Hand-over from the visit to a catalogue maker of dispensing equipment

They sell to small lens shops, where people still run a glue ring round a filter seat by hand. They want a rotary glue dispensing machine for the bench: it turns the lens barrel while a syringe lays the ring. Volume is 200 a year.

**Work.** The shops' nests have a blind 8 mm bore, 15 mm deep, and a grub screw. Nest and lens weigh up to 0.5 kg and turn at up to 200 rpm. Rings go up to 40 mm across, and lie up to 50 mm above the end of the spindle. Some seats hide under a lip, so the needle must set anywhere from upright to a 30 degree lean. Radius and gap must adjust in steps of 0.05 mm or finer, and the needle must return within 0.1 mm.

**Glue.** Bought 30 ml barrels, 24 to 26 mm across, luer needles, 50 g of glue. A fresh barrel should need no new set-up. No drips between parts, and no glue in the bearings.

**Cycle.** Start by hand or foot. Down, two turns at 60 rpm and up again in 4 s, with 30 mm clear for loading. Single shift, indoors, wiped with solvent.

**Bench.** At most 260 mm wide, 600 deep with hoses, 500 high, pedal apart. One person carries it: 12 kg at most. Supply is 220 V, 50 W, by a C14 inlet, and air at 0.5 MPa.

**Safety.** IEC 60204-1. Stop must halt the turning, end the glue and clear the needle, and nothing may restart by itself.

**Cost.** About 900 euros at the works, with little money for tooling.

The maker has welding, lathes, printers, sheet-metal machines, mills and grinders, and buys in castings, mouldings, extrusions, coatings, springs and circuit boards.

# The design

**What moves under power**

The brief has the part turn, so the open question is what else gets a drive. The needle must go down and up in every cycle. Radius, gap, reach and angle change only with the product. Driven slides could recall them, but each adds a motor, a screw and a driver. So the spindle and the lift are powered, and hands set the rest. The cost aim settles this.

A motor and screw could lift the needle, but they add a driver and a homing switch. Air is already there for the barrel, so a twin-rod cylinder lifts. Two 10 mm bores give 2 × 78.5 mm² × 0.5 MPa = 78 N down. Less the 6 mm rods, that is 50 N up, against about 3.5 N of slide, syringe and glue.

The worst load is a mistake: the head is set too low and the syringe lands on the work. With the lift leaning 15 degrees, the work pushes back with 78 / cos 15° = 81 N. The needle will bend, but its holder, the arm and the column are sized for that load.

**A spindle in a low case**

The case is 225 x 330 x 85 mm. A 40 mm motor under a 41 mm bearing housing fills 81 of the 81.6 mm between floor and lid, before any coupling. So the NEMA 17 motor stands beside the spindle, shaft down, and drives it 2:1 through a 6 mm GT2 belt.

A 0.5 kg nest of 30 mm radius has ½ × 0.5 × 0.03² = 0.000225 kg m². Reaching 200 rpm in 0.1 s takes 0.05 N m. The belt drive is rated at 0.34 N m at the spindle.

The spindle is stainless 303 in two sealed 608 bearings, 28 mm apart, preloaded by a wave washer. A careless 50 N sideways at the tip, 38.8 mm above the upper bearing, gives 50 × 38.8 / 50 mm³ = 39 MPa.

Glue gets three barriers. The lid rises in a 4.5 mm cone round the spindle. Under it an acetal hood, 47 mm across, turns with the spindle, and its skirt hangs 6 mm down round the 40 mm housing. Behind that are the bearing seals.

**Holding a needle 270 mm from its post**

A fixed bracket would be stiffer, but would suit one lens height. A 25 mm hard-chromed shaft, bought to size, lets the arm rise and swing. With the reach and the feed fully forward, the needle is 261 mm ahead of the column and up to 75 mm beside it, a lever of 272 mm. Landing gives 81 × 0.272 = 22 N m, and in the column 22,000 / 1,534 mm³ = 14 MPa.

The arm is 34 mm wide and 15 thick past its clamp, and is mainly twisted: 81 × 0.261 = 21 N m, which on about 1,900 mm³ is 11 MPa. The screws' counterbores thin only its end, which widens to 70 mm under the lying stage.

The 20 mm reach rod bends most at the clamp's front, 229 mm behind the needle. That is 18.5 N m on about 660 mm³ left beside the keyway, or 28 MPa. The cross rod, drawn out, sees 81 × 74 / 98 = 61 MPa. The 303 and 6061 yield near 200 MPa or above.

The tilt clamp is the tightest. It must hold 81 × 0.124 = 10 N m. Two M4 screws at 2 N m give about 5 kN, and friction holds 0.15 × 5,000 × 0.016 = 12 N m. With lift and needle both at 30 degrees it slips, at 90 × 0.139 = 12.5 N m, so it needs M5 screws.

**Dialling in hundredths**

Slit clamps place the needle roughly, but nobody sets 0.05 mm by tapping a rod. Two identical bought dovetail stages do the rest, one lying for the radius, one upright for the gap. The lying one moves fore and aft, and the needle works ahead of the spindle's axis for every seat. Under a lip the needle must lean outward, ahead of the axis; a stage that moved left and right would leave that radius to the reach clamp. The arm swings 1.8 degrees from where it is drawn, so that the feed's line crosses the axis. Each travels 15 mm either way on a 0.5 mm pitch screw with 25 ticks, so 0.02 mm a tick. Making dovetails at 400 a year would cost more than buying them.

**Coming back to the same ring**

The cylinder's own guides won't do. With 0.06 mm of play over 35 mm, a needle 150 mm below wanders 0.06 × 150 / 35 = 0.26 mm. A 9 mm ball rail therefore guides the slide, and the cylinder only pushes. Both mount on one back plate, whose rail groove and cylinder shoulder are milled in one set-up so that they don't fight.

A thumbscrew presses the barrel into a 120 degree vee, and its cone stands on a lip. Barrels of one make should therefore repeat their place.

**Ending the glue**

Time and pressure meter the glue. A 3/2 valve joins the barrel to the regulator, or to a venturi that sucks back. Exhaust through the venturi alone would be slow, so it first blows off through a check valve and silencer.

**Making 200 a year**

No piece needs a press die. The tray is laser-cut and bent. The cover is turret-punched, and one small forming tool there raises its cone. Both are 1.2 mm DC01, powder coated. Brackets are milled from 6061; those of the head and arm are anodised black against wiping, and so is the bezel, also of 6061. Apart from the column, shafts are turned from stainless 303. A cast arm would be cheaper in metal, but would need a pattern and still have its bore, seat and slit machined.

**Electrics, tubes and the stop**

An enclosed 24 V, 50 W supply feeds one control board. The board's nine plugs all differ, so none fits a wrong socket. A self-holding relay carries the motor driver and both valves. Stop drops it: the motor loses power, the glue valve falls back to suction and the lift valve's rest position raises the needle. Only the start key pulls the relay in again. Tray and cover each have an earth screw.

No wire goes to the head. Two 4 mm air tubes and a 6 mm glue-air hose hang in loops behind the column.

The supply's two fixing screws are M3 x 3 and must stay so: its thread is 2 mm deep, and a longer screw can touch live parts.

**Putting it together**

The belt drive is tensioned on the bench, by slots under the motor. It goes on an 8 mm inner plate with column, valves and driver, and the plate drops into the tray. For service the motor's and lift valve's leads are unplugged, and the drive lifts out after four screws from above. The arm slides down the column, then the head goes on the tilt shaft. The cover lifts over the spindle and draws forward, because its column slot is open at the rear.

**Check against the brief**

- Nest, 0.5 kg, 200 rpm: met; 21.5 mm of nose stands above the cone for a 15 mm bore.
- Ring of 40 mm: met; the feed alone reaches 23 mm radius, and the reach clamp adds 40.
- Ring 50 mm up: met; the needle's low point is 17 mm above the spindle, and the arm rises 220 more.
- Upright to 30 degrees: met by turning the cross rod, and under a lip the head with it. Reach then brings the needle back over the work, 14 mm forward when upright.
- Steps of 0.05 mm: met for gap and radius, 0.5 / 25 = 0.02. That holds under a lip too, since the needle leans outward along the feed's line.
- Return within 0.1 mm: to be tested.
- Barrels of 24 to 26 mm: met; the bore is 26.3, and on 24 the thumbscrew has 0.9 mm left. Same set-up for a fresh barrel: to be tested within one make; missed between makes, where the vee shifts the needle up to 1.15 mm. The holder must centre, unless the buyer can keep to one make.
- Drips, and glue in the bearings: to be tested.
- Single shift: life to be tested. Solvent wiping: to be tested. The bezel is 6061, because acrylic can craze, and its window is only a hole. The lid keys' caps and the gauge glass are PC, and the front keys' caps and the pedal ABS; both plastics can craze too, so the buyer must name the solvent.
- Hand or foot start: met, by lid key and pedal.
- Cycle of 4 s: 2 s of turning and 2 × 40 / 200 = 0.4 s of lift; valve delays to be tested.
- Loading gap of 30 mm: met, 40 × cos 15° = 38.6, or 34.6 at 30 degrees.
- Size: met for the rings asked; about 231 wide, 522 deep with hoses and pedal lead, 420 high with tubes, or 460 for the highest ring. The guard must fit in too. With the arm and the height stage right up, the head reaches about 600.
- Mass of 12 kg: open; 10 kg by estimate leaves 2 for the guard, still to be worked out.
- 220 V, 50 W and 0.5 MPa: met; 24 V × 1.4 A = 34 W, or 42 W from the mains at 80% efficiency, and the lift is reckoned at 0.5 MPa.
- Stop: met in the circuit, while there is air to raise the needle. No restart: met after a stop or a power cut; missed after an air failure, when the slide rises by itself as the air returns. A spring must raise the slide when the air fails, against its 3.5 N and the seals' friction, still to be measured; a pressure switch must drop the relay, so that returning air can't send it down. The switch still needs a port, as the distributor's four ways are taken. IEC 60204-1 to be tested; the stop key doesn't latch, so an emergency stop must be added unless the risk assessment spares it.
- 900 euros: not costed, and due before release. Two powered axes, bought stages and shafting, and no press dies serve it.

Some weak spots stay open, above all the sinking slide and the pinched finger. If the air fails, the slide sinks, since nothing locks it. No switch confirms its position, and no encoder checks the spindle; both must be added, or the buyer asked. The lift's 78 N can pinch a finger, or push the needle into it. A clear guard round the work and the slide, which also pinches under the cylinder as it rises, must keep the needle up and the spindle still while open, and not start a cycle by closing; it must be hard-coated against the solvent, and costs a hand movement for each part. In a landing the bought stages must stand about 20 N m, and the ball rail 78 × 0.081 = 6 N m with the cross rod drawn out; both are to be tested. With 4 N m fore and aft as well, the rail is past the 7.4 N m usual for its size, and needs a longer carriage. Many hand joints stand in series, so the head gives under a push, to be worked out against the 0.1 mm, and at some extreme settings it can hit its own supports, which calls for stops.

The guard's shape is still to be worked out, since it has to clear the arm and head at every setting. The model below has no spring, pressure switch or guard yet, and I won't release it without all three.

design.py (build123d, millimetres) builds the pieces and their assembly, and ends with product, the parts list, where each made piece names the folder of its shop programs. Its other words: bodies: what moves as one, the first standing still; joins: how the copies of a body hold; joints: a tree, each at 0 in the pose drawn; stops: copies that meet at the end of a range; couples: gears, screws, belts and cables; cables: drawn only; order: each copy with the way it comes from, and how far; show: about six seconds of the product at work; yearly: how many are made in a year; spec: the ratings, loads, sizes and flows of such a product; drives: what moves each axis; tools: tool points with their payload; unit: two parts of one bought reducer or screw. Part 1 of 4:

FILE: design.py
"""Rotary glue dispenser: a spindle turns the lens barrel while an air slide lowers the syringe."""

import math

from build123d import *


# ---------------------------------------------------------------- sizes

PITCH = {2: 0.4, 2.5: 0.45, 3: 0.5, 4: 0.7, 5: 0.8, 6: 1}
CLEAR = {2.5: 2.9, 3: 3.4, 4: 4.5, 5: 5.5, 6: 6.6}
SINK = {3: 6, 4: 8, 6: 11}  # counterbores
CAP_HEAD = {3: 5.5, 4: 7, 5: 8.5, 6: 10}
FLAT_HEAD = {3: 6.7, 4: 9}  # ISO 10642
LEAD_IN = 0.5
PLAY = 0.04  # comes off every shaft that a clamp grips, except the column
SLIT = 1.5
CENTRE_HOLE = 2.5  # for the lathe's and the grinder's centres
G18, G18_PITCH = 9.73, 0.907  # G1/8 pipe thread

# Case. Places on a panel are (x, height above the tray's underside).
CASE_W, CASE_D, CASE_H = 225, 330, 85
SHEET, BEND_R = 1.2, 1.2
FOOT_H = 12
SKIRT = 1  # the cover's sides end below the tray
LID_Z = FOOT_H - SKIRT + CASE_H
FLOOR_Z = FOOT_H + SHEET
TRAY_W, TRAY_H = CASE_W - 2 * SHEET, CASE_H - SKIRT - SHEET
PANEL_W, PANEL_NECK_W, PANEL_NOTCH = TRAY_W - 0.6, 215, 4  # the panels leave room for the coat and the bends' scatter
LIP_W, EAR_W, FLANGE_H, FLANGE_BACK = 10, 17, 17, 19  # return lips, the panels' ears and the side flanges
EAR_SCREWS, FLANGE_SCREWS, COVER_HOLE = [(11, 50), (CASE_D - 11, 50)], [(60, 10), (CASE_D - 60, 10)], 4  # (y, height)
SIDE_SCREWS = EAR_SCREWS + FLANGE_SCREWS
FEET, FOOT_SEAT = [(-96, 28), (96, 28), (-96, 308), (96, 308)], 3.4
DISPLAY_AT, GAUGE_AT, VACUUM_AT, REGULATOR_AT = (-54.5, 50.5), (25, 41.5), (69.5, 60.5), (66, 23.5)
CONTROL_PITCH, KEY_ROW, SWITCH_ROW = 20, (-86, 12.5), (6, 9)
KEYS_AT = [(KEY_ROW[0] + k * CONTROL_PITCH, KEY_ROW[1]) for k in range(4)]
SWITCHES_AT = [(SWITCH_ROW[0] + k * CONTROL_PITCH, SWITCH_ROW[1]) for k in range(3)]
KEY_THREAD, TOGGLE_THREAD, BUTTON_THREAD, VACUUM_THREAD, REGULATOR_THREAD, LID_KEY_THREAD = 12, 6, 7, 12, 22, 16
BULKHEAD_THREAD, SOCKET_THREAD, GAUGE_D, PANEL_PLAY = 12, 12, 40, 0.4
LID_KEYS_AT, LID_KEY_TRAVEL = [(91, 87), (91, 117)], 2
INLET_AT, INLET_CUT, INLET_SCREW_X = (-78, 45), (27.5, 47.5), 20  # IEC C14 with switch and fuse
HOSE_PORTS_AT, LIFT_PORTS_AT, SOCKET_AT = [(-6, 66), (-42, 45)], [(20, 58), (42, 58)], (20, 30)  # air in, glue out; lift; pedal
VENT, VENT_PITCH = (24, 3), 7
FLOOR_VENTS = [(-97 + k * VENT_PITCH, 105) for k in range(9)]  # under the board, between its posts
REAR_VENTS = [(63 + k * VENT_PITCH, 60) for k in range(6)]
SIDE_VENTS = [(110 + k * VENT_PITCH, -50) for k in range(14)]  # in the cover's left side, well ahead of the mains terminals
TRAY_EARTH_AT, COVER_EARTH_AT = (-50, 285), (275, -25)
CLINCH_HOLE = {3: 4.2, 4: 5.4}
DIMPLE_D, DIMPLE_H, DIMPLE_R, SPINDLE_HOLE = 20, 4.5, 0.5, 13  # walls at 45 degrees
LID_LEAD_X, LID_LEAD_Y, LID_LEAD_END = -50, 66, 275  # the lid keys' wires cross ahead of the spindle and run back
CLIPS_AT = [(62, LID_LEAD_Y, 0), (-20, LID_LEAD_Y, 0), (LID_LEAD_X, 150, 90), (LID_LEAD_X, LID_LEAD_END, 90)]  # x, y, turn
COLUMN_SLOT = 33

# Display: 1602 module
BEZEL, BEZEL_R, WINDOW, WINDOW_R, BEZEL_SCREW_X = (88, 32, 2), 4, (65, 21), 1, 38.5
LCD_HOLES, LCD_FRAME = (75, 31), (71.3, 24.3, 7.6)
FRAME, FRAME_T, FRAME_WINDOW, FRAME_R = (88, 40), 8, (72, 27.4), 2.2
PIN_RELIEF, PIN_RELIEF_X = (44, 1.5), -12.5  # clears the module's solder tips

# Inner plate and what stands on it
PLATE_X, PLATE_Y, PLATE_T, PLATE_R = (-24, 106), (56, 327), 8, 4
PLATE_Z = FLOOR_Z + PLATE_T
PLATE_SCREWS = [(x, y) for x in (-14, 42) for y in (66, 225, 316)]
GLUE_VALVE_AT, LIFT_VALVE_AT, DRIVER_AT, DISTRIBUTOR_AT = (66, 128), (73, 198), (3, 258), (96, 248)
GLUE_VALVE_SCREWS = [(GLUE_VALVE_AT[0] + 9, GLUE_VALVE_AT[1] + y) for y in (-17.5, 17.5)]
LIFT_VALVE_SCREWS = [(LIFT_VALVE_AT[0] + 9, LIFT_VALVE_AT[1] + y) for y in (-8, 8)]
DRIVER_HOLE_Y, DISTRIBUTOR_HOLE_Y, DISTRIBUTOR_PORTS, DISTRIBUTOR_H = 39.5, 24, (-15, -5, 5, 15), 20
DRIVER_SCREWS = [(DRIVER_AT[0], DRIVER_AT[1] + s * DRIVER_HOLE_Y) for s in (-1, 1)]
DISTRIBUTOR_SCREWS = [(DISTRIBUTOR_AT[0], DISTRIBUTOR_AT[1] + s * DISTRIBUTOR_HOLE_Y) for s in (-1, 1)]
VALVE_W, VALVE_T, LUG_T = 27, 18, 3
SUPPLY_AT, SUPPLY_HOLE_X = (-67, 202), 27.5
SUPPLY_TAP, SUPPLY_SCREW_L = 2, 3  # a screw that goes deeper than the supply's thread can touch live parts
SUPPLY_SCREWS = [(SUPPLY_AT[0], SUPPLY_AT[1] + s * SUPPLY_HOLE_X) for s in (-1, 1)]

# Control board. Plugs: place on the board, turn, JST series, ways. No two are alike, so each fits only its own socket.
BOARD, BOARD_R, BOARD_AT, BOARD_POST_H = (70, 100, 1.6), 2, (-69, 90), 10
BOARD_HOLES = [(x, y) for x in (-30.5, 30.5) for y in (-45.5, 45.5)]
BOARD_POSTS = [(BOARD_AT[0] + x, BOARD_AT[1] + y) for x, y in BOARD_HOLES]
PLUG_PITCH, PLUG_H = {"XH": 2.5, "VH": 3.96}, {"XH": 10, "VH": 16.5}
PLUGS = {
    "supply": (-19, 43, 0, "VH", 2), "lid": (28.5, -5, 90, "VH", 4),
    "pedal": (29, 29, 90, "XH", 2), "power": (-20, -44, 0, "XH", 3), "display": (14, -44, 0, "XH", 4), "valves": (29, 13, 90, "XH", 5),
    "keys": (-4, -44, 0, "XH", 6), "driver": (9, 44, 0, "XH", 7), "switches": (29, -28, 90, "XH", 8),
}

# Column: hard-chromed shaft, h6, used as sold, so that here the bores have the play
COLUMN_AT, COLUMN_D, COLUMN_L, COLUMN_CHAMFER = (78, 302), 25, 392, 1
COLUMN_BORE = COLUMN_D + PLAY
FOOT_SIDE, FOOT_FLANGE_T, FOOT_BOSS_D, FOOT_BOSS_H, FOOT_SCREW_PITCH = 50, 8.5, 36, 40, 38
FOOT_LUG_W, FOOT_R, FOOT_CLAMP_SCREWS = 22, 6.5, [(-20.8, z) for z in (20, 33)]  # the foot is a slit clamp
FOOT_HOLES = [(x * FOOT_SCREW_PITCH / 2, y * FOOT_SCREW_PITCH / 2) for x in (-1, 1) for y in (-1, 1)]
FOOT_SCREWS = [(COLUMN_AT[0] + x, COLUMN_AT[1] + y) for x, y in FOOT_HOLES]

# Spindle drive. Only the nose is in view; heights are from the motor plate's top.
SPINDLE_Y, SPINDLE_D, SPINDLE_PROUD, NOSE_D, SEAT_D = 107, 8, 26, 7.99, 8.005  # nose h7 for the nest, bearing seats k5
BEARING = (8, 22, 7)  # 608-2RS, sealed on both sides
BEARING_ZS, WAVE_H, CIRCLIP_T, CIRCLIP_GROOVE = (1, 29), 1.2, 1, (23, 1.1)  # DIN 472
CIRCLIP_Z = BEARING_ZS[1] + BEARING[2] + WAVE_H
HOUSING_D, HOUSING_H, SPIGOT_D, SPIGOT_H, HOUSING_LIP_D, HOUSING_PCD, HOUSING_TAP = 40, 41, 24, 4, 19, 32, 8
HOUSING_SINK = 3  # the screws' heads lie flush, clear of the pulley
HOUSING_HOLES = [(HOUSING_PCD / 2 * math.cos(math.radians(a)), HOUSING_PCD / 2 * math.sin(math.radians(a))) for a in (45, 135, 225, 315)]
POST_H, MOTOR_PLATE_T, MOTOR_PLATE_W, MOTOR_PLATE_Y = 20, 6, 48, (-29, 104)
POSTS = [(x, y) for x in (-17, 17) for y in (-22, 97)]
DRIVE_Z = PLATE_Z + POST_H + MOTOR_PLATE_T
BELT_PITCH, BELT_TEETH, BELT_W = 2, 100, 6  # GT2
SPINDLE_PULLEY = {"teeth": 40, "bore": SPINDLE_D, "hub": 18, "flange": 28, "screw": 4}
MOTOR_PULLEY = {"teeth": 20, "bore": 5, "hub": 16, "flange": 16, "screw": 3}
PITCH_RS = [pulley["teeth"] * BELT_PITCH / math.tau for pulley in (SPINDLE_PULLEY, MOTOR_PULLEY)]
BELT_RUNS = BELT_TEETH * BELT_PITCH - math.pi * sum(PITCH_RS)
BELT_SPAN = round((BELT_RUNS + math.sqrt(BELT_RUNS**2 - 8 * (PITCH_RS[0] - PITCH_RS[1]) ** 2)) / 4, 1)
PULLEY_Z, PULLEY_HUB_L, PULLEY_L, SHAFT_FLAT = -23, 7, 16, 0.5
MOTOR_SIDE, MOTOR_L, MOTOR_PILOT, MOTOR_PITCH, MOTOR_SHAFT_D = 42.3, 40, 22, 31, MOTOR_PULLEY["bore"]  # NEMA 17
MOTOR_HOLES = [(x * MOTOR_PITCH / 2, y * MOTOR_PITCH / 2) for x in (-1, 1) for y in (-1, 1)]
SLACKEN, TIGHTEN, PILOT_SLOT = 4, 1.5, MOTOR_PILOT + 0.2  # the motor slides in to take the belt, and out to tension it
MOTOR_TRAVEL, MOTOR_SLOT_Y = SLACKEN + TIGHTEN, BELT_SPAN + (TIGHTEN - SLACKEN) / 2
SPINDLE_ENDS = (PULLEY_Z - 0.5, LID_Z + SPINDLE_PROUD - DRIVE_Z)
SPINDLE_WAIST_D, SPINDLE_FLAT_L = 11, 8
FLINGER_D, FLINGER_WALL, FLINGER_BORE, FLINGER_HUB = 47, 2, 7.9, (12, 8)  # a hood that sheds glue outside the housing
FLINGER_Z, FLINGER_SKIRT, FLINGER_RISE = HOUSING_H + 1.5, 7.5, 2.5

# Arm, from its underside on the column's axis
ARM_Z, ARM_X, ARM_W, ARM_H, ARM_THIN, ARM_STEP_X = 161, (-138, 24), 34, 30, 15, -47
ARM_PAD, ARM_R = (40, 70), 6  # the end widens under the lying stage
ARM_SCREWS, ARM_SINK = [(17, 5.5), (17, 24.5)], 5

# Two like dovetail stages: the first lies on the arm and sets the bead's radius, the second stands upright and sets the needle's height
STAGE, STAGE_BASE_H, TABLE_L = (90, 40, 17), 7, 60
STAGE_TRAVEL = (STAGE[0] - TABLE_L) / 2
FEED_D, FEED_PITCH, FEED_Z, FEED_BLOCK_T, FEED_TICKS = 4, 0.5, 9.5, 1.5, 25  # feed screw, 0.02 a tick
GIB_Y, GIB_Z, GIB_SCREW_XS = 12, 10, (-16, 16)  # the gib's back and its screws
STAGE_BASE_TAPS, STAGE_TABLE_TAPS = [[(s * x, t * y) for s in (-1, 1) for t in (-1, 1)] for x, y in ((28, 8), (24, 15))]
STAGE_X, STAGE_Y = -118, (STAGE[1] - ARM_W) / 2  # the upright stage is flush with the arm's front
STAGE_SCREWS, STAGE_SINK = [(STAGE_X + x, STAGE_Y + y) for y, x in STAGE_BASE_TAPS], 4.5  # the lying stage runs fore and aft

# Head support, from the middle of the first stage's table; reach clamp, from the reach rod's axis
REACH_X, REACH_Z, REACH_D, REACH_RANGE = -6, 247, 20, (-40, 20)
SUPPORT_AT = (COLUMN_AT[0] + STAGE_X, COLUMN_AT[1] + STAGE_Y, ARM_Z + ARM_THIN + STAGE[2])
SUPPORT_T, SUPPORT_W, SUPPORT_FOOT_T, SUPPORT_H, SUPPORT_R = 10, 36, 7, 89, 8.5  # the riser stands between the foot's screws
SUPPORT_SCREWS = [(x, y) for y, x in STAGE_TABLE_TAPS]
RISER_Z = REACH_Z - SUPPORT_AT[2]
RISER_SCREWS = [(y, RISER_Z + x) for x, y in STAGE_BASE_TAPS]
JAW_X, JAW_H, JAW_FLANGE_T = (SUPPORT_AT[0] + STAGE[2] - REACH_X, 18), 36, 8
JAW_SCREWS, JAW_FLANGE_SCREWS = [(13.5, y) for y in (-10, 10)], [(y, x) for x, y in STAGE_TABLE_TAPS]
REACH_L, KEYWAY_W, KEYWAY_DEPTH, TONGUE_W, TONGUE_L, REACH_TAP = 136, 5.2, 3, 14, 6, 14

# Head, from the rail's seat under the cylinder's lower end; z runs up the back plate
HEAD_X, TILT_Y, HEAD_TILT = -39, 220, 15
PIVOT = (48, -15)  # so far back that the leaning syringe passes the shaft over the whole stroke
PIVOT_D, SHAFT_D, SHAFT_END = 16, 24, 45
SHAFT_SEAT, SHAFT_SINK = 7, 6  # floor of the tongue's groove and of the screw's counterbore, from the axis
SHAFT_TAIL, SHAFT_GROOVE = 3, (15.2, 1.1)  # DIN 471
CLAMP_W, CLAMP_Y, CLAMP_MID, CLAMP_H, CLAMP_TAP = 40, (10, PIVOT[0] + 20), -17, 28, 8
CLAMP_SCREWS = [(x, PIVOT[0] + 14) for x in (-10, 10)]
BACK_SCREWS, BACK_SINK = [(x, CLAMP_MID + z) for x in (-9.5, 9.5) for z in (-10, 10)], 3.5
BACK_W, BACK_Z, PAD_H, KEY_DEPTH, KEY_PLAY = 28, (-94, 76), 7, 1, 0.1
RAIL, RAIL_Z, RAIL_PITCH, RAIL_SINK = (9, 6.5, 80), -54, 20, 3.5  # MGN9
RAIL_HOLES = [(k - 1.5) * RAIL_PITCH for k in range(4)]
RAIL_GROOVE_END = -9
CARRIAGE_Z, CARRIAGE_H = -36.5, 10
CARRIAGE_HOLES = [(x, z) for x in (-7.5, 7.5) for z in (-5, 5)]
CYLINDER, STROKE, PISTON_D, PISTON_ROD_D, ROD_PITCH = (42, 17, 87), 40, 10, 6, 18  # TN10
CYLINDER_Y = -PAD_H - CYLINDER[1] / 2
CYLINDER_SCREW_ZS, CYLINDER_SEAT, CYLINDER_TAP, CYLINDER_HOLE_X = (15.5, 65.5), 11.5, 10, 17
FENCE, FENCE_Z, FENCE_R = 2, 16, 6.5  # the cylinder's left side lies against this shoulder, parallel to the rail within 0.03
FENCE_X = (-CYLINDER[0] / 2 - FENCE, -CYLINDER[0] / 2)
PORT_ZS, THROTTLE_TURNS = (77, 20), (-15, 25)
END_PLATE_Z = (-13.5, -7.5)
SLIDE_W, SLIDE_T, SLIDE_END, SLIDE_R, SLIDE_SINK = 23, 7, -71, 3, 3.5
SLIDE_FLANGE_W, SLIDE_FLANGE_Y, SLIDE_FLANGE_Z = 44, (-26, -7.5), -20
SLIDE_FRONT = -CARRIAGE_H - SLIDE_T
ROD_BASE_W, ROD_BASE_TOP, ROD_BASE_Y = 30, -47, -23
ROD_BLOCK_X, ROD_BLOCK_TOP, ROD_BLOCK_Y = 7.5, -56.5, -43
ROD_BASE_SCREWS, ROD_SCREW_X = [(x, -51.5) for x in (-7.5, 7.5)], -3
CROSS_AT, CROSS_D = (-33, -64), 10

# Syringe, from where its axis crosses the rod's
SYRINGE_X, SYRINGE_TILT, BARREL_D, BARREL_BORE, BARREL_TOP, CAP_TURN = 45, 13, 25, 22.6, 97, 45
RING_X, RING_W, RING_H, RING_CHAMFER = (-22, 20), 35, 19, 9
BARREL_CONE = ((19, -11.5), (BARREL_D, -7))  # (diameter, z)
RING_BORE, RING_RIM_D, RING_RIM_H, RING_LEAD_IN = 26.3, 29, 3, 0.3  # takes barrels of 24 to 26
VEE_ANGLE, VEE_R = 30, 10  # the thumbscrew presses the barrel into a vee of 120 degrees
BORE_X = (RING_BORE - BARREL_D) / 2 / math.cos(math.radians(VEE_ANGLE))
SEAT_BORE, SEAT_T = 23.4, 0.8  # the barrel's cone stands on this lip, so that each barrel comes to the same height
SEAT_Z = BARREL_CONE[1][1] - (BARREL_D - SEAT_BORE) * (BARREL_CONE[1][1] - BARREL_CONE[0][1]) / (BARREL_D - BARREL_CONE[0][0])
CROSS_L, COLLAR_T, PILOT_D, PILOT_L, COLLAR_SCREW_Y, RING_TAP = 62, 5, 8, 2, 12, 9
COLLAR_PRESS = 0.04  # the rod's spigot is so much larger than the collar's reamed hole
THUMB_Z, THUMB_D, THUMB_H, THUMB_L = 5.5, 8.5, 5, 9.5
NEEDLE_TIP, NEEDLE_BORE, BARB_TOP = -48.5, 0.8, 121

# Pedal
PEDAL_AT, PEDAL, PEDAL_PIVOT, PEDAL_SWING, PEDAL_LEAD_X = (162, 14), (56, 130, 23), (17, 9), 2.5, -16

# ---------------------------------------------------------------- features

UP, DOWN, LEFT, RIGHT, FORE, AFT = (0, 0, 1), (0, 0, -1), (-1, 0, 0), (1, 0, 0), (0, -1, 0), (0, 1, 0)
ON, UNDER = (Align.CENTER, Align.CENTER, Align.MIN), (Align.CENTER, Align.CENTER, Align.MAX)


def facing(way, *points):
    """Places whose z points that way."""
    return [Location(Plane(p, z_dir=way)) for p in points]


def aimed(point, way, across):
    return Location(Plane(point, x_dir=across, z_dir=way))


def block(xs, ys, zs, mode=Mode.ADD):
    with Locations((sum(xs) / 2, sum(ys) / 2, sum(zs) / 2)):
        Box(abs(xs[1] - xs[0]), abs(ys[1] - ys[0]), abs(zs[1] - zs[0]), mode=mode)


def both(size):
    return -size / 2, size / 2


def disc(d, z0, z1, mode=Mode.ADD):
    with Locations((0, 0, (z0 + z1) / 2)):
        Cylinder(d / 2, abs(z1 - z0), mode=mode)


def drill(d, depth):
    disc(d, 0, -depth, Mode.SUBTRACT)


def tap(size, depth):
    """A blind tapped hole, drilled three pitches deeper."""
    drill(size, depth)
    drill(size - PITCH[size], depth + 3 * PITCH[size])


def sunk(size, sink, depth):
    drill(CLEAR[size], depth)
    drill(SINK[size], sink)


def lead_in(d, size=LEAD_IN):
    Cone(d / 2, d / 2 + size, size, align=UNDER, mode=Mode.SUBTRACT)


def countersunk(size, depth):
    drill(CLEAR[size], depth)
    lead_in(CLEAR[size], (FLAT_HEAD[size] - CLEAR[size]) / 2)


def centre_hole():
    Cone(0, CENTRE_HOLE / 2, CENTRE_HOLE / 2, align=UNDER, mode=Mode.SUBTRACT)


def prism(sketch, z0, z1, mode=Mode.ADD):
    extrude(Pos(0, 0, z0) * sketch, amount=z1 - z0, dir=UP, mode=mode)


def polygon(flats, sides=6, turn=0):
    with BuildSketch() as outline:
        RegularPolygon(flats / 2, sides, major_radius=False, rotation=turn)
    return outline.sketch


def rounded(width, height, radius):
    with BuildSketch() as outline:
        RectangleRounded(width, height, radius)
    return outline.sketch


def fluted(d, flutes, depth):
    with BuildSketch() as outline:
        Circle(d / 2)
        with PolarLocations(d / 2, flutes):
            Rectangle(depth * 1.4, depth * 1.4, rotation=45, mode=Mode.SUBTRACT)
    return outline.sketch


def turned(*profile):
    """A solid of revolution about z through (diameter, z)."""
    with BuildPart() as part:
        with BuildSketch(Plane.XZ):
            Polygon(*[(d / 2, z) for d, z in profile], align=None)
        revolve(axis=Axis.Z)
    return part.part


def ring(bore, d, z0, z1):
    return turned((bore, z0), (d, z0), (d, z1), (bore, z1))


def bent(plane, width, depth):
    """The section of a sheet bent into a closed box, from which the flanges are cut."""
    with BuildSketch(plane) as section:
        RectangleRounded(width, depth, BEND_R + SHEET)
        RectangleRounded(width - 2 * SHEET, depth - 2 * SHEET, BEND_R, mode=Mode.SUBTRACT)
    return section.sketch


# ---------------------------------------------------------------- made pieces: case

FRONT_HOLES = [
    *[(at, KEY_THREAD + PANEL_PLAY) for at in KEYS_AT],
    *[(at, d + PANEL_PLAY) for at, d in zip(SWITCHES_AT, (TOGGLE_THREAD, TOGGLE_THREAD, BUTTON_THREAD))],
    (GAUGE_AT, GAUGE_D + 1), (VACUUM_AT, VACUUM_THREAD + PANEL_PLAY), (REGULATOR_AT, REGULATOR_THREAD + PANEL_PLAY),
    *[((DISPLAY_AT[0] + s * BEZEL_SCREW_X, DISPLAY_AT[1]), CLEAR[2.5]) for s in (-1, 1)],
]
REAR_HOLES = [
    *[(at, BULKHEAD_THREAD + PANEL_PLAY) for at in HOSE_PORTS_AT + LIFT_PORTS_AT], (SOCKET_AT, SOCKET_THREAD + PANEL_PLAY),
    *[((INLET_AT[0] + s * INLET_SCREW_X, INLET_AT[1]), CLEAR[3]) for s in (-1, 1)],
]
FLOOR_HOLES = [
    *[(at, CLINCH_HOLE[4]) for at in FEET[:3]], *[(at, CLEAR[4]) for at in [FEET[3], *PLATE_SCREWS]],
    *[(at, CLINCH_HOLE[3]) for at in BOARD_POSTS], *[(at, CLEAR[3]) for at in SUPPLY_SCREWS], (TRAY_EARTH_AT, CLEAR[4]),
]


def make_tray():
    with BuildPart() as tray:
        section = bent(Plane((0, CASE_D / 2, TRAY_H / 2), x_dir=AFT, z_dir=RIGHT), CASE_D, TRAY_H)
        extrude(section, amount=PANEL_NECK_W / 2, both=True)
        block(both(CASE_W), (LIP_W, CASE_D - LIP_W), (TRAY_H / 2, CASE_H), Mode.SUBTRACT)
        with BuildPart():  # ears, which stiffen the panels and tie them to the cover
            section = bent(Plane((0, CASE_D / 2, TRAY_H / 2), x_dir=RIGHT, z_dir=UP), PANEL_W, CASE_D)
            extrude(section, amount=TRAY_H / 2 - PANEL_NOTCH, both=True)
            block(both(CASE_W), (EAR_W, CASE_D - EAR_W), (0, CASE_H), Mode.SUBTRACT)
        with BuildPart():  # side flanges
            section = bent(Plane((0, CASE_D / 2, TRAY_H / 2), x_dir=RIGHT, z_dir=FORE), TRAY_W, TRAY_H)
            extrude(section, amount=CASE_D / 2 - FLANGE_BACK, both=True)
            block(both(CASE_W), (0, CASE_D), (FLANGE_H, CASE_H), Mode.SUBTRACT)
        with BuildSketch(Plane.XZ):
            for at, d in FRONT_HOLES:
                with Locations(at):
                    Circle(d / 2)
            with Locations(DISPLAY_AT):
                RectangleRounded(*WINDOW, WINDOW_R)
        extrude(amount=-SHEET, mode=Mode.SUBTRACT)
        with BuildSketch(Plane.XZ.offset(-CASE_D)):
            for at, d in REAR_HOLES:
                with Locations(at):
                    Circle(d / 2)
            with Locations(INLET_AT):
                RectangleRounded(*INLET_CUT, WINDOW_R)
            with Locations(*REAR_VENTS):
                SlotOverall(*VENT, rotation=90)
        extrude(amount=SHEET, mode=Mode.SUBTRACT)
        with BuildSketch():
            for at, d in FLOOR_HOLES:
                with Locations(at):
                    Circle(d / 2)
            with Locations(*FLOOR_VENTS):
                SlotOverall(*VENT, rotation=90)
        extrude(amount=SHEET, mode=Mode.SUBTRACT)
        with Locations(*facing(RIGHT, *[(TRAY_W / 2, *at) for at in SIDE_SCREWS])):
            drill(CLINCH_HOLE[3], TRAY_W)
    return tray.part


def make_cover():
    with BuildPart() as cover:
        section = bent(Plane((0, 0, -CASE_H), x_dir=RIGHT, z_dir=FORE), CASE_W, 2 * CASE_H)
        extrude(section, amount=-CASE_D)
        block(both(CASE_W), (0, CASE_D), (-CASE_H, -2 * CASE_H), Mode.SUBTRACT)
        with Locations((0, SPINDLE_Y, 0)):
            Cone(DIMPLE_D / 2 + DIMPLE_H, DIMPLE_D / 2, DIMPLE_H, align=ON)
        with Locations((0, SPINDLE_Y, -SHEET)):
            Cone(DIMPLE_D / 2 + DIMPLE_H, DIMPLE_D / 2, DIMPLE_H, align=ON, mode=Mode.SUBTRACT)
        rims = cover.edges().filter_by(GeomType.CIRCLE).filter_by(lambda edge: edge.radius > DIMPLE_D / 4).group_by(Axis.Z)
        fillet(rims[0] + rims[3], DIMPLE_R + SHEET)
        rims = cover.edges().filter_by(GeomType.CIRCLE).filter_by(lambda edge: min(abs(edge.radius - DIMPLE_D / 2 - rise) for rise in (0, DIMPLE_H)) < 0.01)
        fillet(rims, DIMPLE_R)
        with BuildSketch():
            with Locations((0, SPINDLE_Y)):
                Circle(SPINDLE_HOLE / 2)
            with Locations(*LID_KEYS_AT):
                Circle((LID_KEY_THREAD + PANEL_PLAY) / 2)
            with Locations((COLUMN_AT[0], CASE_D)):
                SlotCenterToCenter(2 * (CASE_D - COLUMN_AT[1]), COLUMN_SLOT, rotation=90)
        extrude(amount=2 * DIMPLE_H, both=True, mode=Mode.SUBTRACT)
        with Locations(*facing(RIGHT, *[(CASE_W / 2, y, SKIRT + height - CASE_H) for y, height in SIDE_SCREWS])):
            drill(COVER_HOLE, CASE_W)
        with Locations(*facing(LEFT, (-CASE_W / 2, *COVER_EARTH_AT))):
            drill(CLEAR[4], SHEET)
        with BuildSketch(Plane.YZ.offset(-CASE_W / 2)):
            with Locations(*SIDE_VENTS):
                SlotOverall(*VENT, rotation=90)
        extrude(amount=SHEET, mode=Mode.SUBTRACT)
    return cover.part


def make_bezel():
    with BuildPart() as bezel:
        with BuildSketch():
            RectangleRounded(*BEZEL[:2], BEZEL_R)
            RectangleRounded(*WINDOW, WINDOW_R, mode=Mode.SUBTRACT)
            with GridLocations(2 * BEZEL_SCREW_X, 0, 2, 1):
                Circle(CLEAR[2.5] / 2, mode=Mode.SUBTRACT)
        extrude(amount=BEZEL[2])
    return bezel.part


def make_display_frame():
    with BuildPart() as frame:
        with BuildSketch():
            RectangleRounded(*FRAME, FRAME_R)
            RectangleRounded(*FRAME_WINDOW, FRAME_R, mode=Mode.SUBTRACT)
            with GridLocations(2 * BEZEL_SCREW_X, 0, 2, 1):
                Circle(2.5 / 2, mode=Mode.SUBTRACT)
            with GridLocations(*LCD_HOLES, 2, 2):
                Circle(2 / 2, mode=Mode.SUBTRACT)
        extrude(amount=FRAME_T)
        block([PIN_RELIEF_X + x for x in both(PIN_RELIEF[0])], (0, FRAME[1]), (0, PIN_RELIEF[1]), Mode.SUBTRACT)
    return frame.part


PLATE_TAPS = {
    3: GLUE_VALVE_SCREWS + LIFT_VALVE_SCREWS + DRIVER_SCREWS + DISTRIBUTOR_SCREWS,
    4: PLATE_SCREWS + [FEET[3]] + [(x, SPINDLE_Y + y) for x, y in POSTS],
    6: FOOT_SCREWS,
}


def make_inner_plate():
    with BuildPart() as plate:
        block(PLATE_X, PLATE_Y, (0, PLATE_T))
        fillet(plate.edges().filter_by(Axis.Z), PLATE_R)
        for size, places in PLATE_TAPS.items():
            with Locations(*places):
                Hole(size / 2)
    return plate.part


def make_control_board():
    with BuildPart() as board:
        with BuildSketch():
            RectangleRounded(*BOARD[:2], BOARD_R)
            with Locations(*BOARD_HOLES):
                Circle(3.2 / 2, mode=Mode.SUBTRACT)
            for x, y, turn, series, ways in (PLUGS["supply"], PLUGS["lid"]):  # the large sockets' pins
                with Locations(Pos(x, y) * Rot(0, 0, turn)), GridLocations(PLUG_PITCH[series], 0, ways, 1):
                    Circle(1.7 / 2, mode=Mode.SUBTRACT)
        extrude(amount=BOARD[2])
    return board.part


# ---------------------------------------------------------------- made pieces: spindle drive


def make_motor_plate():
    with BuildPart() as plate:
        block(both(MOTOR_PLATE_W), MOTOR_PLATE_Y, (-MOTOR_PLATE_T, 0))
        fillet(plate.edges().filter_by(Axis.Z), PLATE_R)
        with BuildSketch():
            Circle(SPIGOT_D / 2)
            with Locations(*POSTS):
                Circle(CLEAR[4] / 2)
            with Locations((0, MOTOR_SLOT_Y)):
                SlotCenterToCenter(MOTOR_TRAVEL, PILOT_SLOT, rotation=90)
                with Locations(*MOTOR_HOLES):
                    SlotCenterToCenter(MOTOR_TRAVEL, CLEAR[3], rotation=90)
        extrude(amount=-MOTOR_PLATE_T, mode=Mode.SUBTRACT)
        lead_in(SPIGOT_D)
        with Locations(*facing(DOWN, *[(x, y, -MOTOR_PLATE_T) for x, y in HOUSING_HOLES])):
            sunk(3, HOUSING_SINK, MOTOR_PLATE_T)
    return plate.part


def make_bearing_housing():
    with BuildPart() as housing:
        disc(HOUSING_D, 0, HOUSING_H)
        disc(SPIGOT_D - PLAY, -SPIGOT_H, 0)
        ends = housing.edges().filter_by(GeomType.CIRCLE).group_by(Axis.Z)
        chamfer(ends[0] + ends[-1], LEAD_IN)
        Hole(HOUSING_LIP_D / 2)
        with Locations((0, 0, HOUSING_H)):
            drill(BEARING[1], HOUSING_H - BEARING_ZS[0])
            lead_in(BEARING[1])
        disc(CIRCLIP_GROOVE[0], CIRCLIP_Z + CIRCLIP_T - CIRCLIP_GROOVE[1], CIRCLIP_Z + CIRCLIP_T, Mode.SUBTRACT)
        with Locations(*facing(DOWN, *HOUSING_HOLES)):
            tap(3, HOUSING_TAP)
    return housing.part


def make_spindle():
    low, high = SPINDLE_ENDS
    with BuildPart() as spindle:
        disc(NOSE_D, low, high)
        chamfer(spindle.edges().filter_by(GeomType.CIRCLE), LEAD_IN)
        disc(SEAT_D, BEARING_ZS[0], BEARING_ZS[1] + BEARING[2])  # 608 seats
        disc(SPINDLE_WAIST_D, BEARING_ZS[0] + BEARING[2], BEARING_ZS[1])
        block(both(SPINDLE_D), (SPINDLE_D / 2 - SHAFT_FLAT, SPINDLE_D), (low, low + SPINDLE_FLAT_L), Mode.SUBTRACT)
        with Locations(*facing(DOWN, (0, 0, low))):
            centre_hole()
    return spindle.part


FLINGER_TOP = [(FLINGER_HUB[0], FLINGER_HUB[1]), (FLINGER_HUB[0], FLINGER_WALL + FLINGER_RISE), (FLINGER_D, FLINGER_WALL)]


def make_flinger():
    with BuildPart() as flinger:
        add(turned((0, -FLINGER_SKIRT), (0, FLINGER_HUB[1]), *FLINGER_TOP, (FLINGER_D, -FLINGER_SKIRT)))
        disc(FLINGER_D - 2 * FLINGER_WALL, -FLINGER_SKIRT, 0, Mode.SUBTRACT)
        Hole(FLINGER_BORE / 2)
        with Locations(*facing(DOWN, (0, 0, 0))):
            lead_in(FLINGER_BORE)
    return flinger.part


# ---------------------------------------------------------------- made pieces: column and arm


FOOT_SLANT = FOOT_BOSS_D / 2 * math.sqrt(2)
FOOT_BOSS_HALF = [  # corners (x, y, radius) of the boss and its lug
    (FOOT_LUG_W / 2, -FOOT_SIDE / 2, 0), (FOOT_LUG_W / 2, FOOT_LUG_W / 2 - FOOT_SLANT, FOOT_R),
    *[(x, y, FOOT_R) for x, y in ((FOOT_BOSS_D / 2, FOOT_BOSS_D / 2 - FOOT_SLANT), (FOOT_BOSS_D / 2, FOOT_SLANT - FOOT_BOSS_D / 2), (FOOT_SLANT - FOOT_BOSS_D / 2, FOOT_BOSS_D / 2))]]
FOOT_BOSS = FOOT_BOSS_HALF + [(-x, y, r) for x, y, r in FOOT_BOSS_HALF[::-1]]


def make_column_foot():
    with BuildPart() as foot:
        prism(rounded(FOOT_SIDE, FOOT_SIDE, PLATE_R), 0, FOOT_FLANGE_T)
        with BuildSketch() as boss:
            Polygon(*[corner[:2] for corner in FOOT_BOSS], align=None)
            fillet(boss.vertices().sort_by(Axis.Y)[2:], FOOT_R)
        extrude(amount=FOOT_BOSS_H)
        Hole(COLUMN_BORE / 2)
        with Locations((0, 0, FOOT_BOSS_H)):
            lead_in(COLUMN_BORE)
        with Locations(*FOOT_HOLES):
            Hole(CLEAR[6] / 2)
        block(both(SLIT), (-FOOT_SIDE / 2, 0), (0, FOOT_BOSS_H), Mode.SUBTRACT)
        with Locations(*facing(RIGHT, *[(FOOT_LUG_W / 2, *at) for at in FOOT_CLAMP_SCREWS])):
            drill(CLEAR[4], FOOT_LUG_W / 2)
            drill(4, FOOT_LUG_W)
    return foot.part


def make_column():
    with BuildPart() as column:
        disc(COLUMN_D, 0, COLUMN_L)
        chamfer(column.edges().filter_by(GeomType.CIRCLE), COLUMN_CHAMFER)
    return column.part


PAD_X, PAD_Y = (ARM_X[0], ARM_X[0] + ARM_PAD[0]), [STAGE_Y + y for y in both(ARM_PAD[1])]
ARM_OUTLINE = [
    (PAD_X[0], PAD_Y[0]), (PAD_X[1], PAD_Y[0]), (PAD_X[1], -ARM_W / 2), (ARM_X[1], -ARM_W / 2),
    (ARM_X[1], ARM_W / 2), (PAD_X[1], ARM_W / 2), (PAD_X[1], PAD_Y[1]), (PAD_X[0], PAD_Y[1]),
]


def make_arm():
    with BuildPart() as arm:
        with BuildSketch() as outline:
            Polygon(*ARM_OUTLINE, align=None)
            fillet(outline.vertices().sort_by_distance((PAD_X[1], 0))[:2], ARM_R)
        extrude(amount=ARM_THIN)
        block((ARM_STEP_X, ARM_X[1]), both(ARM_W), (0, ARM_H))
        Hole(COLUMN_BORE / 2)
        with Locations((0, 0, ARM_H), *facing(DOWN, (0, 0, 0))):
            lead_in(COLUMN_BORE)
        block((0, ARM_X[1]), both(SLIT), (0, ARM_H), Mode.SUBTRACT)
        with Locations(*facing(FORE, *[(x, -ARM_W / 2, z) for x, z in ARM_SCREWS])):
            sunk(4, ARM_SINK, ARM_W / 2)
            drill(4, ARM_W)
        with Locations(*facing(DOWN, *STAGE_SCREWS)):
            sunk(4, STAGE_SINK, ARM_THIN)
    return arm.part


SUPPORT_OUTLINE = [
    (-STAGE[1] / 2, 0), (STAGE[1] / 2, 0), (STAGE[1] / 2, SUPPORT_FOOT_T), (0, SUPPORT_FOOT_T), (0, SUPPORT_H),
    (-SUPPORT_T, SUPPORT_H), (-SUPPORT_T, SUPPORT_FOOT_T), (-STAGE[1] / 2, SUPPORT_FOOT_T),
]


def make_head_support():  # joins the two stages
    with BuildPart() as support:
        with BuildSketch(Plane.XZ) as outline:
            Polygon(*SUPPORT_OUTLINE, align=None)
            fillet(outline.vertices().sort_by_distance(SUPPORT_OUTLINE[6])[0], SUPPORT_R)
        extrude(amount=SUPPORT_W / 2, both=True)
        block(both(STAGE[1]), both(TABLE_L), (0, SUPPORT_FOOT_T))
        with Locations(*facing(RIGHT, *[(0, *at) for at in RISER_SCREWS])):
            drill(CLEAR[4], SUPPORT_T)
        with Locations(*[(x, y, SUPPORT_FOOT_T) for x, y in SUPPORT_SCREWS]):
            countersunk(4, SUPPORT_FOOT_T)
    return support.part


def make_reach_clamp():
    with BuildPart() as clamp:
        block((JAW_X[0], JAW_X[0] + JAW_FLANGE_T), both(STAGE[1]), both(TABLE_L))
        block(JAW_X, both(STAGE[1]), both(JAW_H))
        with Locations(*facing(FORE, (0, -STAGE[1] / 2, 0))):
            drill(REACH_D, STAGE[1])
            lead_in(REACH_D)
        block((0, JAW_X[1]), both(STAGE[1]), both(SLIT), Mode.SUBTRACT)
        with Locations(*[(x, y, JAW_H / 2) for x, y in JAW_SCREWS]):
            drill(CLEAR[4], JAW_H / 2)
            drill(4, JAW_H)
        with Locations((0, 0, JAW_H / 2)):  # the key screw's
            drill(5, JAW_H / 2)
        with Locations(*facing(LEFT, *[(JAW_X[0], *at) for at in JAW_FLANGE_SCREWS])):
            drill(CLEAR[4], JAW_FLANGE_T)
    return clamp.part


KEYWAY_Z = SUPPORT_AT[1] - TILT_Y - SHAFT_SEAT - sum(REACH_RANGE) / 2
KEYWAY_L = REACH_RANGE[1] - REACH_RANGE[0] + 5


def make_reach_rod():
    with BuildPart() as rod:
        disc(REACH_D - PLAY, 0, REACH_L)
        chamfer(rod.edges().filter_by(GeomType.CIRCLE), LEAD_IN)
        for side in (-1, 1):
            block((side * (TONGUE_W - KEY_PLAY) / 2, side * REACH_D), both(REACH_D), (0, TONGUE_L), Mode.SUBTRACT)
        with BuildSketch(Plane.XZ.offset(REACH_D / 2)):
            with Locations((0, KEYWAY_Z)):
                SlotOverall(KEYWAY_L, KEYWAY_W, rotation=90)
        extrude(amount=-KEYWAY_DEPTH, mode=Mode.SUBTRACT)
        with Locations(*facing(DOWN, (0, 0, 0))):
            tap(6, REACH_TAP)
    return rod.part


SHAFT_NECK = CLAMP_W / 2 + KEY_PLAY  # the circlip's face, from the clamp's middle
SHAFT_CROSS = REACH_X - HEAD_X


def make_tilt_shaft():
    with BuildPart() as shaft:
        disc(PIVOT_D - PLAY, -SHAFT_NECK - SHAFT_TAIL, CLAMP_W / 2)
        disc(SHAFT_D, CLAMP_W / 2, SHAFT_END)
        ends = shaft.edges().filter_by(GeomType.CIRCLE).group_by(Axis.Z)
        chamfer(ends[0] + ends[-1], LEAD_IN)
        add(ring(SHAFT_GROOVE[0], SHAFT_D, -SHAFT_NECK - SHAFT_GROOVE[1], -SHAFT_NECK), mode=Mode.SUBTRACT)
        block(both(SHAFT_D), (SHAFT_SEAT, SHAFT_D), [SHAFT_CROSS + z for z in both(TONGUE_W)], Mode.SUBTRACT)
        with Locations(*facing(FORE, (0, -SHAFT_D / 2, SHAFT_CROSS))):
            sunk(6, SHAFT_D / 2 - SHAFT_SINK, SHAFT_D)
    return shaft.part


# ---------------------------------------------------------------- made pieces: head

CLAMP_Z = [CLAMP_MID + z for z in both(CLAMP_H)]


def make_tilt_clamp():
    with BuildPart() as clamp:
        block(both(CLAMP_W), CLAMP_Y, CLAMP_Z)
        with Locations(*facing(RIGHT, (CLAMP_W / 2, *PIVOT)), *facing(LEFT, (-CLAMP_W / 2, *PIVOT))):
            drill(PIVOT_D, CLAMP_W)
            lead_in(PIVOT_D)
        block(both(CLAMP_W), (PIVOT[0], CLAMP_Y[1]), [PIVOT[1] + z for z in both(SLIT)], Mode.SUBTRACT)
        with Locations(*[(x, y, CLAMP_Z[1]) for x, y in CLAMP_SCREWS]):
            drill(CLEAR[4], CLAMP_Z[1] - PIVOT[1])
            drill(4, CLAMP_H)
        with Locations(*facing(FORE, *[(x, CLAMP_Y[0], z) for x, z in BACK_SCREWS])):
            tap(3, CLAMP_TAP)
    return clamp.part


BACK_Y = (-KEY_DEPTH, CLAMP_Y[0] + KEY_DEPTH)
BACK_OUTLINE = [(-BACK_W / 2, BACK_Z[0]), (BACK_W / 2, BACK_Z[0]), (BACK_W / 2, BACK_Z[1]), (FENCE_X[0], BACK_Z[1]), (FENCE_X[0], FENCE_Z), (-BACK_W / 2, FENCE_Z)]


def make_back_plate():
    with BuildPart() as plate:
        with BuildSketch(Plane.XZ.offset(-BACK_Y[1])) as outline:
            Polygon(*BACK_OUTLINE, align=None)
            fillet(outline.vertices().sort_by_distance(BACK_OUTLINE[-1])[0], FENCE_R)
        extrude(amount=BACK_Y[1] + PAD_H + FENCE)
        block((FENCE_X[1], BACK_W), (-PAD_H - FENCE, -PAD_H), BACK_Z, Mode.SUBTRACT)  # down to the cylinder's pad
        block(both(BACK_W), (-PAD_H, BACK_Y[0]), (BACK_Z[0], 0), Mode.SUBTRACT)
        with BuildSketch(Plane.XZ):  # the rail's groove
            with Locations((0, BACK_Z[0])):
                SlotOverall(2 * (RAIL_GROOVE_END - BACK_Z[0]), RAIL[0] + KEY_PLAY, rotation=90)
        extrude(amount=KEY_DEPTH, mode=Mode.SUBTRACT)
        block(both(BACK_W), (CLAMP_Y[0], BACK_Y[1]), [CLAMP_MID + z for z in both(CLAMP_H + KEY_PLAY)], Mode.SUBTRACT)  # the tilt clamp's
        with Locations(*facing(FORE, *[(0, -PAD_H, RAIL_Z + z) for z in RAIL_HOLES])):
            drill(3, PAD_H + BACK_Y[1])
        with Locations(*facing(FORE, *[(0, -PAD_H, z) for z in CYLINDER_SCREW_ZS])):
            tap(3, CYLINDER_TAP)
        with Locations(*facing(FORE, *[(x, BACK_Y[0], z) for x, z in BACK_SCREWS])):
            sunk(3, BACK_SINK, BACK_Y[1] - BACK_Y[0])
    return plate.part


def make_slide_plate():
    with BuildPart() as plate:
        with BuildSketch(Plane.XZ.offset(CARRIAGE_H)) as tee:
            with Locations((0, SLIDE_FLANGE_Z)):
                Rectangle(SLIDE_W, SLIDE_FLANGE_Z - SLIDE_END, align=(Align.CENTER, Align.MAX))
                Rectangle(SLIDE_FLANGE_W, END_PLATE_Z[0] - SLIDE_FLANGE_Z, align=(Align.CENTER, Align.MIN))
            fillet(tee.vertices().sort_by_distance((0, SLIDE_FLANGE_Z))[:2], SLIDE_R)
        extrude(amount=SLIDE_T)
        block(both(SLIDE_FLANGE_W), SLIDE_FLANGE_Y, (SLIDE_FLANGE_Z, END_PLATE_Z[0]))
        with Locations(*facing(FORE, *[(x, SLIDE_FRONT, CARRIAGE_Z + z) for x, z in CARRIAGE_HOLES])):
            sunk(3, SLIDE_SINK, SLIDE_T)
        with Locations(*facing(FORE, *[(x, SLIDE_FRONT, z) for x, z in ROD_BASE_SCREWS])):
            drill(3, SLIDE_T)
        with Locations(*[(s * CYLINDER_HOLE_X, CYLINDER_Y, END_PLATE_Z[0]) for s in (-1, 1)]):
            drill(CLEAR[3], END_PLATE_Z[0] - SLIDE_FLANGE_Z)
    return plate.part


def make_rod_clamp():
    with BuildPart() as clamp:
        block(both(ROD_BASE_W), (ROD_BASE_Y, SLIDE_FRONT + KEY_DEPTH), (SLIDE_END, ROD_BASE_TOP))
        block((-ROD_BASE_W / 2, ROD_BLOCK_X), (ROD_BLOCK_Y, ROD_BASE_Y), (SLIDE_END, ROD_BLOCK_TOP))
        block(both(SLIDE_W + KEY_PLAY), (SLIDE_FRONT, 0), (SLIDE_END, ROD_BASE_TOP), Mode.SUBTRACT)  # keys on the slide plate
        with Locations(*facing(RIGHT, (ROD_BLOCK_X, *CROSS_AT))):
            drill(CROSS_D, ROD_BASE_W)
            lead_in(CROSS_D)
        with Locations(*facing(FORE, (ROD_SCREW_X, ROD_BLOCK_Y, CROSS_AT[1]))):
            drill(5, CROSS_AT[0] - ROD_BLOCK_Y)
        with Locations(*facing(FORE, *[(x, ROD_BASE_Y, z) for x, z in ROD_BASE_SCREWS])):
            drill(CLEAR[3], SLIDE_T)
    return clamp.part


def make_cross_rod():
    """Along z, from the face that the ring sits on."""
    with BuildPart() as rod:
        disc(CROSS_D - PLAY, -COLLAR_T - CROSS_L, -COLLAR_T)
        disc(PILOT_D + COLLAR_PRESS, -COLLAR_T, 0)
        disc(PILOT_D - PLAY, 0, PILOT_L)
        ends = rod.edges().filter_by(GeomType.CIRCLE).group_by(Axis.Z)
        chamfer(ends[0] + ends[-1], LEAD_IN)
        with Locations(*facing(DOWN, (0, 0, -COLLAR_T - CROSS_L))):
            centre_hole()
    return rod.part


def make_rod_collar():
    with BuildPart() as collar:
        with BuildSketch():
            Circle(RING_W / 2)
            Rectangle(RING_H, RING_W, mode=Mode.INTERSECT)
        extrude(amount=COLLAR_T)
        with Locations(*facing(DOWN, (0, 0, 0))):
            drill(PILOT_D, COLLAR_T)
            lead_in(PILOT_D, RING_LEAD_IN)
        with Locations(*facing(DOWN, *[(0, y, 0) for y in both(2 * COLLAR_SCREW_Y)])):
            countersunk(3, COLLAR_T)
    return collar.part


VEE_TIP = (BORE_X - RING_BORE / 2 / math.cos(math.radians(VEE_ANGLE)), 0)


def make_syringe_ring():
    with BuildPart() as holder:
        block(RING_X, both(RING_W), both(RING_H))
        chamfer(holder.edges().filter_by(Axis.Z).group_by(Axis.X)[-1], RING_CHAMFER)
        with Locations((BORE_X, 0, RING_H / 2)):
            disc(RING_RIM_D, 0, RING_RIM_H)
        with BuildSketch(Plane.XY.offset(SEAT_Z)) as bore:
            with BuildLine():
                arc = CenterArc((BORE_X, 0), RING_BORE / 2, VEE_ANGLE - 180, 360 - 2 * VEE_ANGLE)
                Polyline(arc @ 1, VEE_TIP, arc @ 0)
            make_face()
            fillet(bore.vertices().sort_by(Axis.X)[0], VEE_R)
        extrude(amount=RING_H + RING_RIM_H, mode=Mode.SUBTRACT)
        with Locations((BORE_X, 0, RING_H / 2 + RING_RIM_H)):
            lead_in(RING_BORE, RING_LEAD_IN)
        Hole(SEAT_BORE / 2)
        disc(RING_RIM_D, -RING_H / 2, SEAT_Z - SEAT_T, Mode.SUBTRACT)
        with Locations(*facing(LEFT, (RING_X[0], 0, 0))):
            drill(PILOT_D, PILOT_L + LEAD_IN)
            lead_in(PILOT_D)
        with Locations(*facing(LEFT, *[(RING_X[0], s * COLLAR_SCREW_Y, 0) for s in (-1, 1)])):
            tap(3, RING_TAP)
        with Locations(*facing(RIGHT, (RING_X[1], 0, THUMB_Z))):
            drill(3, RING_X[1])
    return holder.part


THUMB_RELIEF = (2.3, 1.5)


def make_thumbscrew():
    with BuildPart() as screw:
        disc(THUMB_D, 0, THUMB_H)
        disc(3, -THUMB_L, 0)
        ends = screw.edges().filter_by(GeomType.CIRCLE).group_by(Axis.Z)
        chamfer(ends[0] + ends[-1], LEAD_IN)
        add(ring(THUMB_RELIEF[0], THUMB_D, -THUMB_RELIEF[1], 0), mode=Mode.SUBTRACT)
    return screw.part


# ---------------------------------------------------------------- bought pieces: fasteners


def shank(size, length):
    return turned((0, 0), (size, 0), (size, 0.12 * size - length), (0.76 * size, -length), (0, -length))


def make_cap_screw(size, length):  # ISO 4762
    with BuildPart() as screw:
        add(turned((0, 0), (CAP_HEAD[size], 0), (CAP_HEAD[size], 0.9 * size), (0.9 * CAP_HEAD[size], size), (0, size)))
        add(shank(size, length))
        prism(polygon({3: 2.5, 4: 3, 5: 4, 6: 5}[size]), 0.45 * size, size, Mode.SUBTRACT)
    return screw.part

def make_pan_screw(size, length):  # ISO 7045
    d, high = {2: (4, 1.6), 2.5: (5, 2.1), 3: (5.6, 2.4), 4: (8, 3.1)}[size]
    with BuildPart() as screw:
        disc(d, 0, high)
        fillet(screw.edges().sort_by(Axis.Z)[-1], high / 2)
        add(shank(size, length))
        with Locations(Pos(0, 0, high), Pos(0, 0, high) * Rot(0, 0, 90)):
            Box(0.55 * d, 0.14 * d, high, mode=Mode.SUBTRACT)
    return screw.part


def make_flat_screw(size, length):  # ISO 10642
    with BuildPart() as screw:
        add(turned((0, 0), (FLAT_HEAD[size], 0), (size, (size - FLAT_HEAD[size]) / 2), (size, 0.1 * size - length), (0.8 * size, -length), (0, -length)))
        prism(polygon({3: 2, 4: 2.5}[size]), -0.43 * size, 0, Mode.SUBTRACT)
    return screw.part


def make_set_screw(size, length):  # ISO 4026
    with BuildPart() as screw:
        add(shank(size, length))
        prism(polygon(size / 2), -0.4 * size, 0, Mode.SUBTRACT)
    return screw.part


def make_nut(size, flats, high, sides=6):
    corners = flats / math.cos(math.pi / sides)
    edge = min((corners - flats) / 3.5, high / 4)
    with BuildPart() as nut:
        prism(polygon(flats, sides), 0, high)
        add(turned((size, 0), (flats - 0.1, 0), (corners + 0.1, edge), (corners + 0.1, high - edge), (flats - 0.1, high), (size, high)), mode=Mode.INTERSECT)
    return nut.part


def make_clinch_nut(size):
    d, high = {3: (6.3, 1.5), 4: (7.9, 2)}[size]
    return turned((size, -0.9), (CLINCH_HOLE[size], -0.9), (CLINCH_HOLE[size], 0), (d, 0), (d, high), (size, high))


def make_board_post():
    return ring(3, CLINCH_HOLE[3], 0, BOARD_POST_H)


TOOTHED_T = 0.5


def make_toothed_washer():  # DIN 6797 A
    with BuildPart() as washer:
        prism(fluted(8, 8, 1), 0, TOOTHED_T)
        Hole(4.3 / 2)
    return washer.part


def make_ring_terminal():
    with BuildPart() as terminal:
        disc(8, 0, 0.75)
        block((0, 7), both(2.8), (0, 0.75))
        Hole(4.3 / 2)
        with Locations(*facing(RIGHT, (6.5, 0, 1.65))):
            disc(4.3, 0, 10.5)
            disc(2.6, 4, 10.5, Mode.SUBTRACT)
    return terminal.part


def make_post():
    with BuildPart() as post:
        prism(polygon(7), 0, POST_H)
        add(shank(4, 6))
        disc(4, POST_H - 8, POST_H, Mode.SUBTRACT)
    return post.part


FOOT_WASHER = (10.6, 0.8)


def make_rubber_foot():
    d, thick = FOOT_WASHER
    return turned((4.3, 0), (20, 0), (17.3, 1 - FOOT_H), (15.5, -FOOT_H), (9, -FOOT_H), (9, -FOOT_SEAT), (d, -FOOT_SEAT), (d, thick - FOOT_SEAT), (4.3, thick - FOOT_SEAT))


def make_foot_washer():
    return ring(4.3, FOOT_WASHER[0], -FOOT_SEAT, FOOT_WASHER[1] - FOOT_SEAT)


def make_circlip(groove, width, bore):
    """DIN 472 in a bore, DIN 471 on a shaft; width and lugs lie away from the groove's floor."""
    way = -1 if bore else 1
    with BuildPart() as clip:
        with BuildSketch():
            Circle(max(groove, groove + 2 * way * width) / 2)
            with Locations(*[(x, -(groove / 2 + way * width)) for x in (-3, 3)]):
                Circle(1.7)
                Circle(0.8, mode=Mode.SUBTRACT)
            Circle(min(groove, groove + 2 * way * width) / 2 - 1.8 * bore, mode=Mode.SUBTRACT)
            if bore:
                Circle(groove / 2 - width, mode=Mode.SUBTRACT)
                Circle(groove / 2, mode=Mode.INTERSECT)
            Rectangle(2.4, 2 * groove, align=(Align.CENTER, Align.MAX), mode=Mode.SUBTRACT)
        extrude(amount=CIRCLIP_T)
    return clip.part


def make_bearing_ring(outer):
    bore, d, wide = BEARING
    with BuildPart() as race:
        add(ring(12.7, d, 0, wide) if outer else ring(bore, 12.6, 0, wide))
        with Locations((0, 0, wide / 2)):
            Torus((bore + d) / 4, 1.98 if outer else 2, mode=Mode.ADD if outer else Mode.SUBTRACT)
    return race.part


def make_wave_washer():
    rise = (WAVE_H - 0.3) / 2
    rims = [Edge.make_spline([(r * math.cos(a), r * math.sin(a), rise + rise * math.cos(3 * a)) for a in (math.radians(10 * k) for k in range(36))], periodic=True) for r in (8.9, 10.8)]
    with BuildPart() as washer:
        extrude(Face.make_surface_from_curves(*rims), amount=0.3, dir=UP)
    return washer.part


# ---------------------------------------------------------------- bought pieces: spindle drive


MOTOR_PLUG = (0, MOTOR_SIDE / 2 + 6, 4.5 - MOTOR_L)


def make_motor():
    with BuildPart() as motor:
        block(both(MOTOR_SIDE), both(MOTOR_SIDE), (-MOTOR_L, 0))
        chamfer(motor.edges().filter_by(Axis.Z), 4.5)
        with Locations((0, 0, -19.5)):  # the lamination stack lies back at the corners
            with PolarLocations(27.6, 4, 45):
                Box(4, 20, 23, mode=Mode.SUBTRACT)
        disc(MOTOR_PILOT, 0, 2)
        disc(MOTOR_SHAFT_D + 0.1, 3 - MOTOR_L, 2, Mode.SUBTRACT)
        disc(26.2, -31, -8, Mode.SUBTRACT)
        with Locations(*MOTOR_HOLES):
            drill(3, 4.5)
        block(both(16), (MOTOR_SIDE / 2, MOTOR_PLUG[1]), [MOTOR_PLUG[2] + z for z in both(7)])  # keyed socket and plug
    return motor.part


def make_motor_rotor():
    with BuildPart() as rotor:
        disc(MOTOR_SHAFT_D, 3.5 - MOTOR_L, 24)
        chamfer(rotor.edges().sort_by(Axis.Z)[-1], 0.3)
        disc(25.8, -30.9, -8.1)
        block(both(MOTOR_SHAFT_D), (MOTOR_SHAFT_D / 2 - SHAFT_FLAT, MOTOR_SHAFT_D), (9, 24), Mode.SUBTRACT)
    return rotor.part


def pulley_taps(size):
    return facing(AFT, (0, size["hub"] / 2, PULLEY_HUB_L / 2)) + facing(RIGHT, (size["hub"] / 2, 0, PULLEY_HUB_L / 2))


def make_pulley(size):
    tips = size["teeth"] * BELT_PITCH / math.pi - 0.51
    with BuildPart() as pulley:
        disc(size["hub"], 0, PULLEY_HUB_L)
        disc(size["flange"], PULLEY_HUB_L, PULLEY_HUB_L + 1)
        disc(size["flange"], PULLEY_L - 1, PULLEY_L)
        with BuildSketch(Plane.XY.offset(PULLEY_HUB_L)):
            Circle(tips / 2)
            with PolarLocations(tips / 2, size["teeth"]):
                RectangleRounded(1.5, 1.25, 0.45, mode=Mode.SUBTRACT)
        extrude(amount=PULLEY_L - PULLEY_HUB_L)
        Hole(size["bore"] / 2)
        with Locations(*pulley_taps(size)):
            drill(size["screw"], size["hub"] / 2)
    return pulley.part


BELT_SLANT = math.degrees(math.asin((PITCH_RS[0] - PITCH_RS[1]) / BELT_SPAN))


def belt_loop(outward):
    with BuildSketch() as loop:
        with BuildLine():
            large = CenterArc((0, 0), PITCH_RS[0] + outward, 180 - BELT_SLANT, 180 + 2 * BELT_SLANT)
            small = CenterArc((0, BELT_SPAN), PITCH_RS[1] + outward, BELT_SLANT, 180 - 2 * BELT_SLANT)
            Line(large @ 1, small @ 0)
            Line(small @ 1, large @ 0)
        make_face()
    return loop.sketch


def make_belt():
    """Runs along y from the spindle's pulley; the teeth are drawn on the free runs."""
    with BuildPart() as belt:
        with BuildSketch():
            add(belt_loop(0.38))
            add(belt_loop(-0.25), mode=Mode.SUBTRACT)
            with Locations(*[Rot(0, 0, side * BELT_SLANT) * Pos(side * (PITCH_RS[0] - 0.5), BELT_SPAN / 2) for side in (-1, 1)]):
                with GridLocations(0, BELT_PITCH, 1, 30):
                    Rectangle(0.9, 1.1)
        extrude(amount=BELT_W / 2, both=True)
    return belt.part
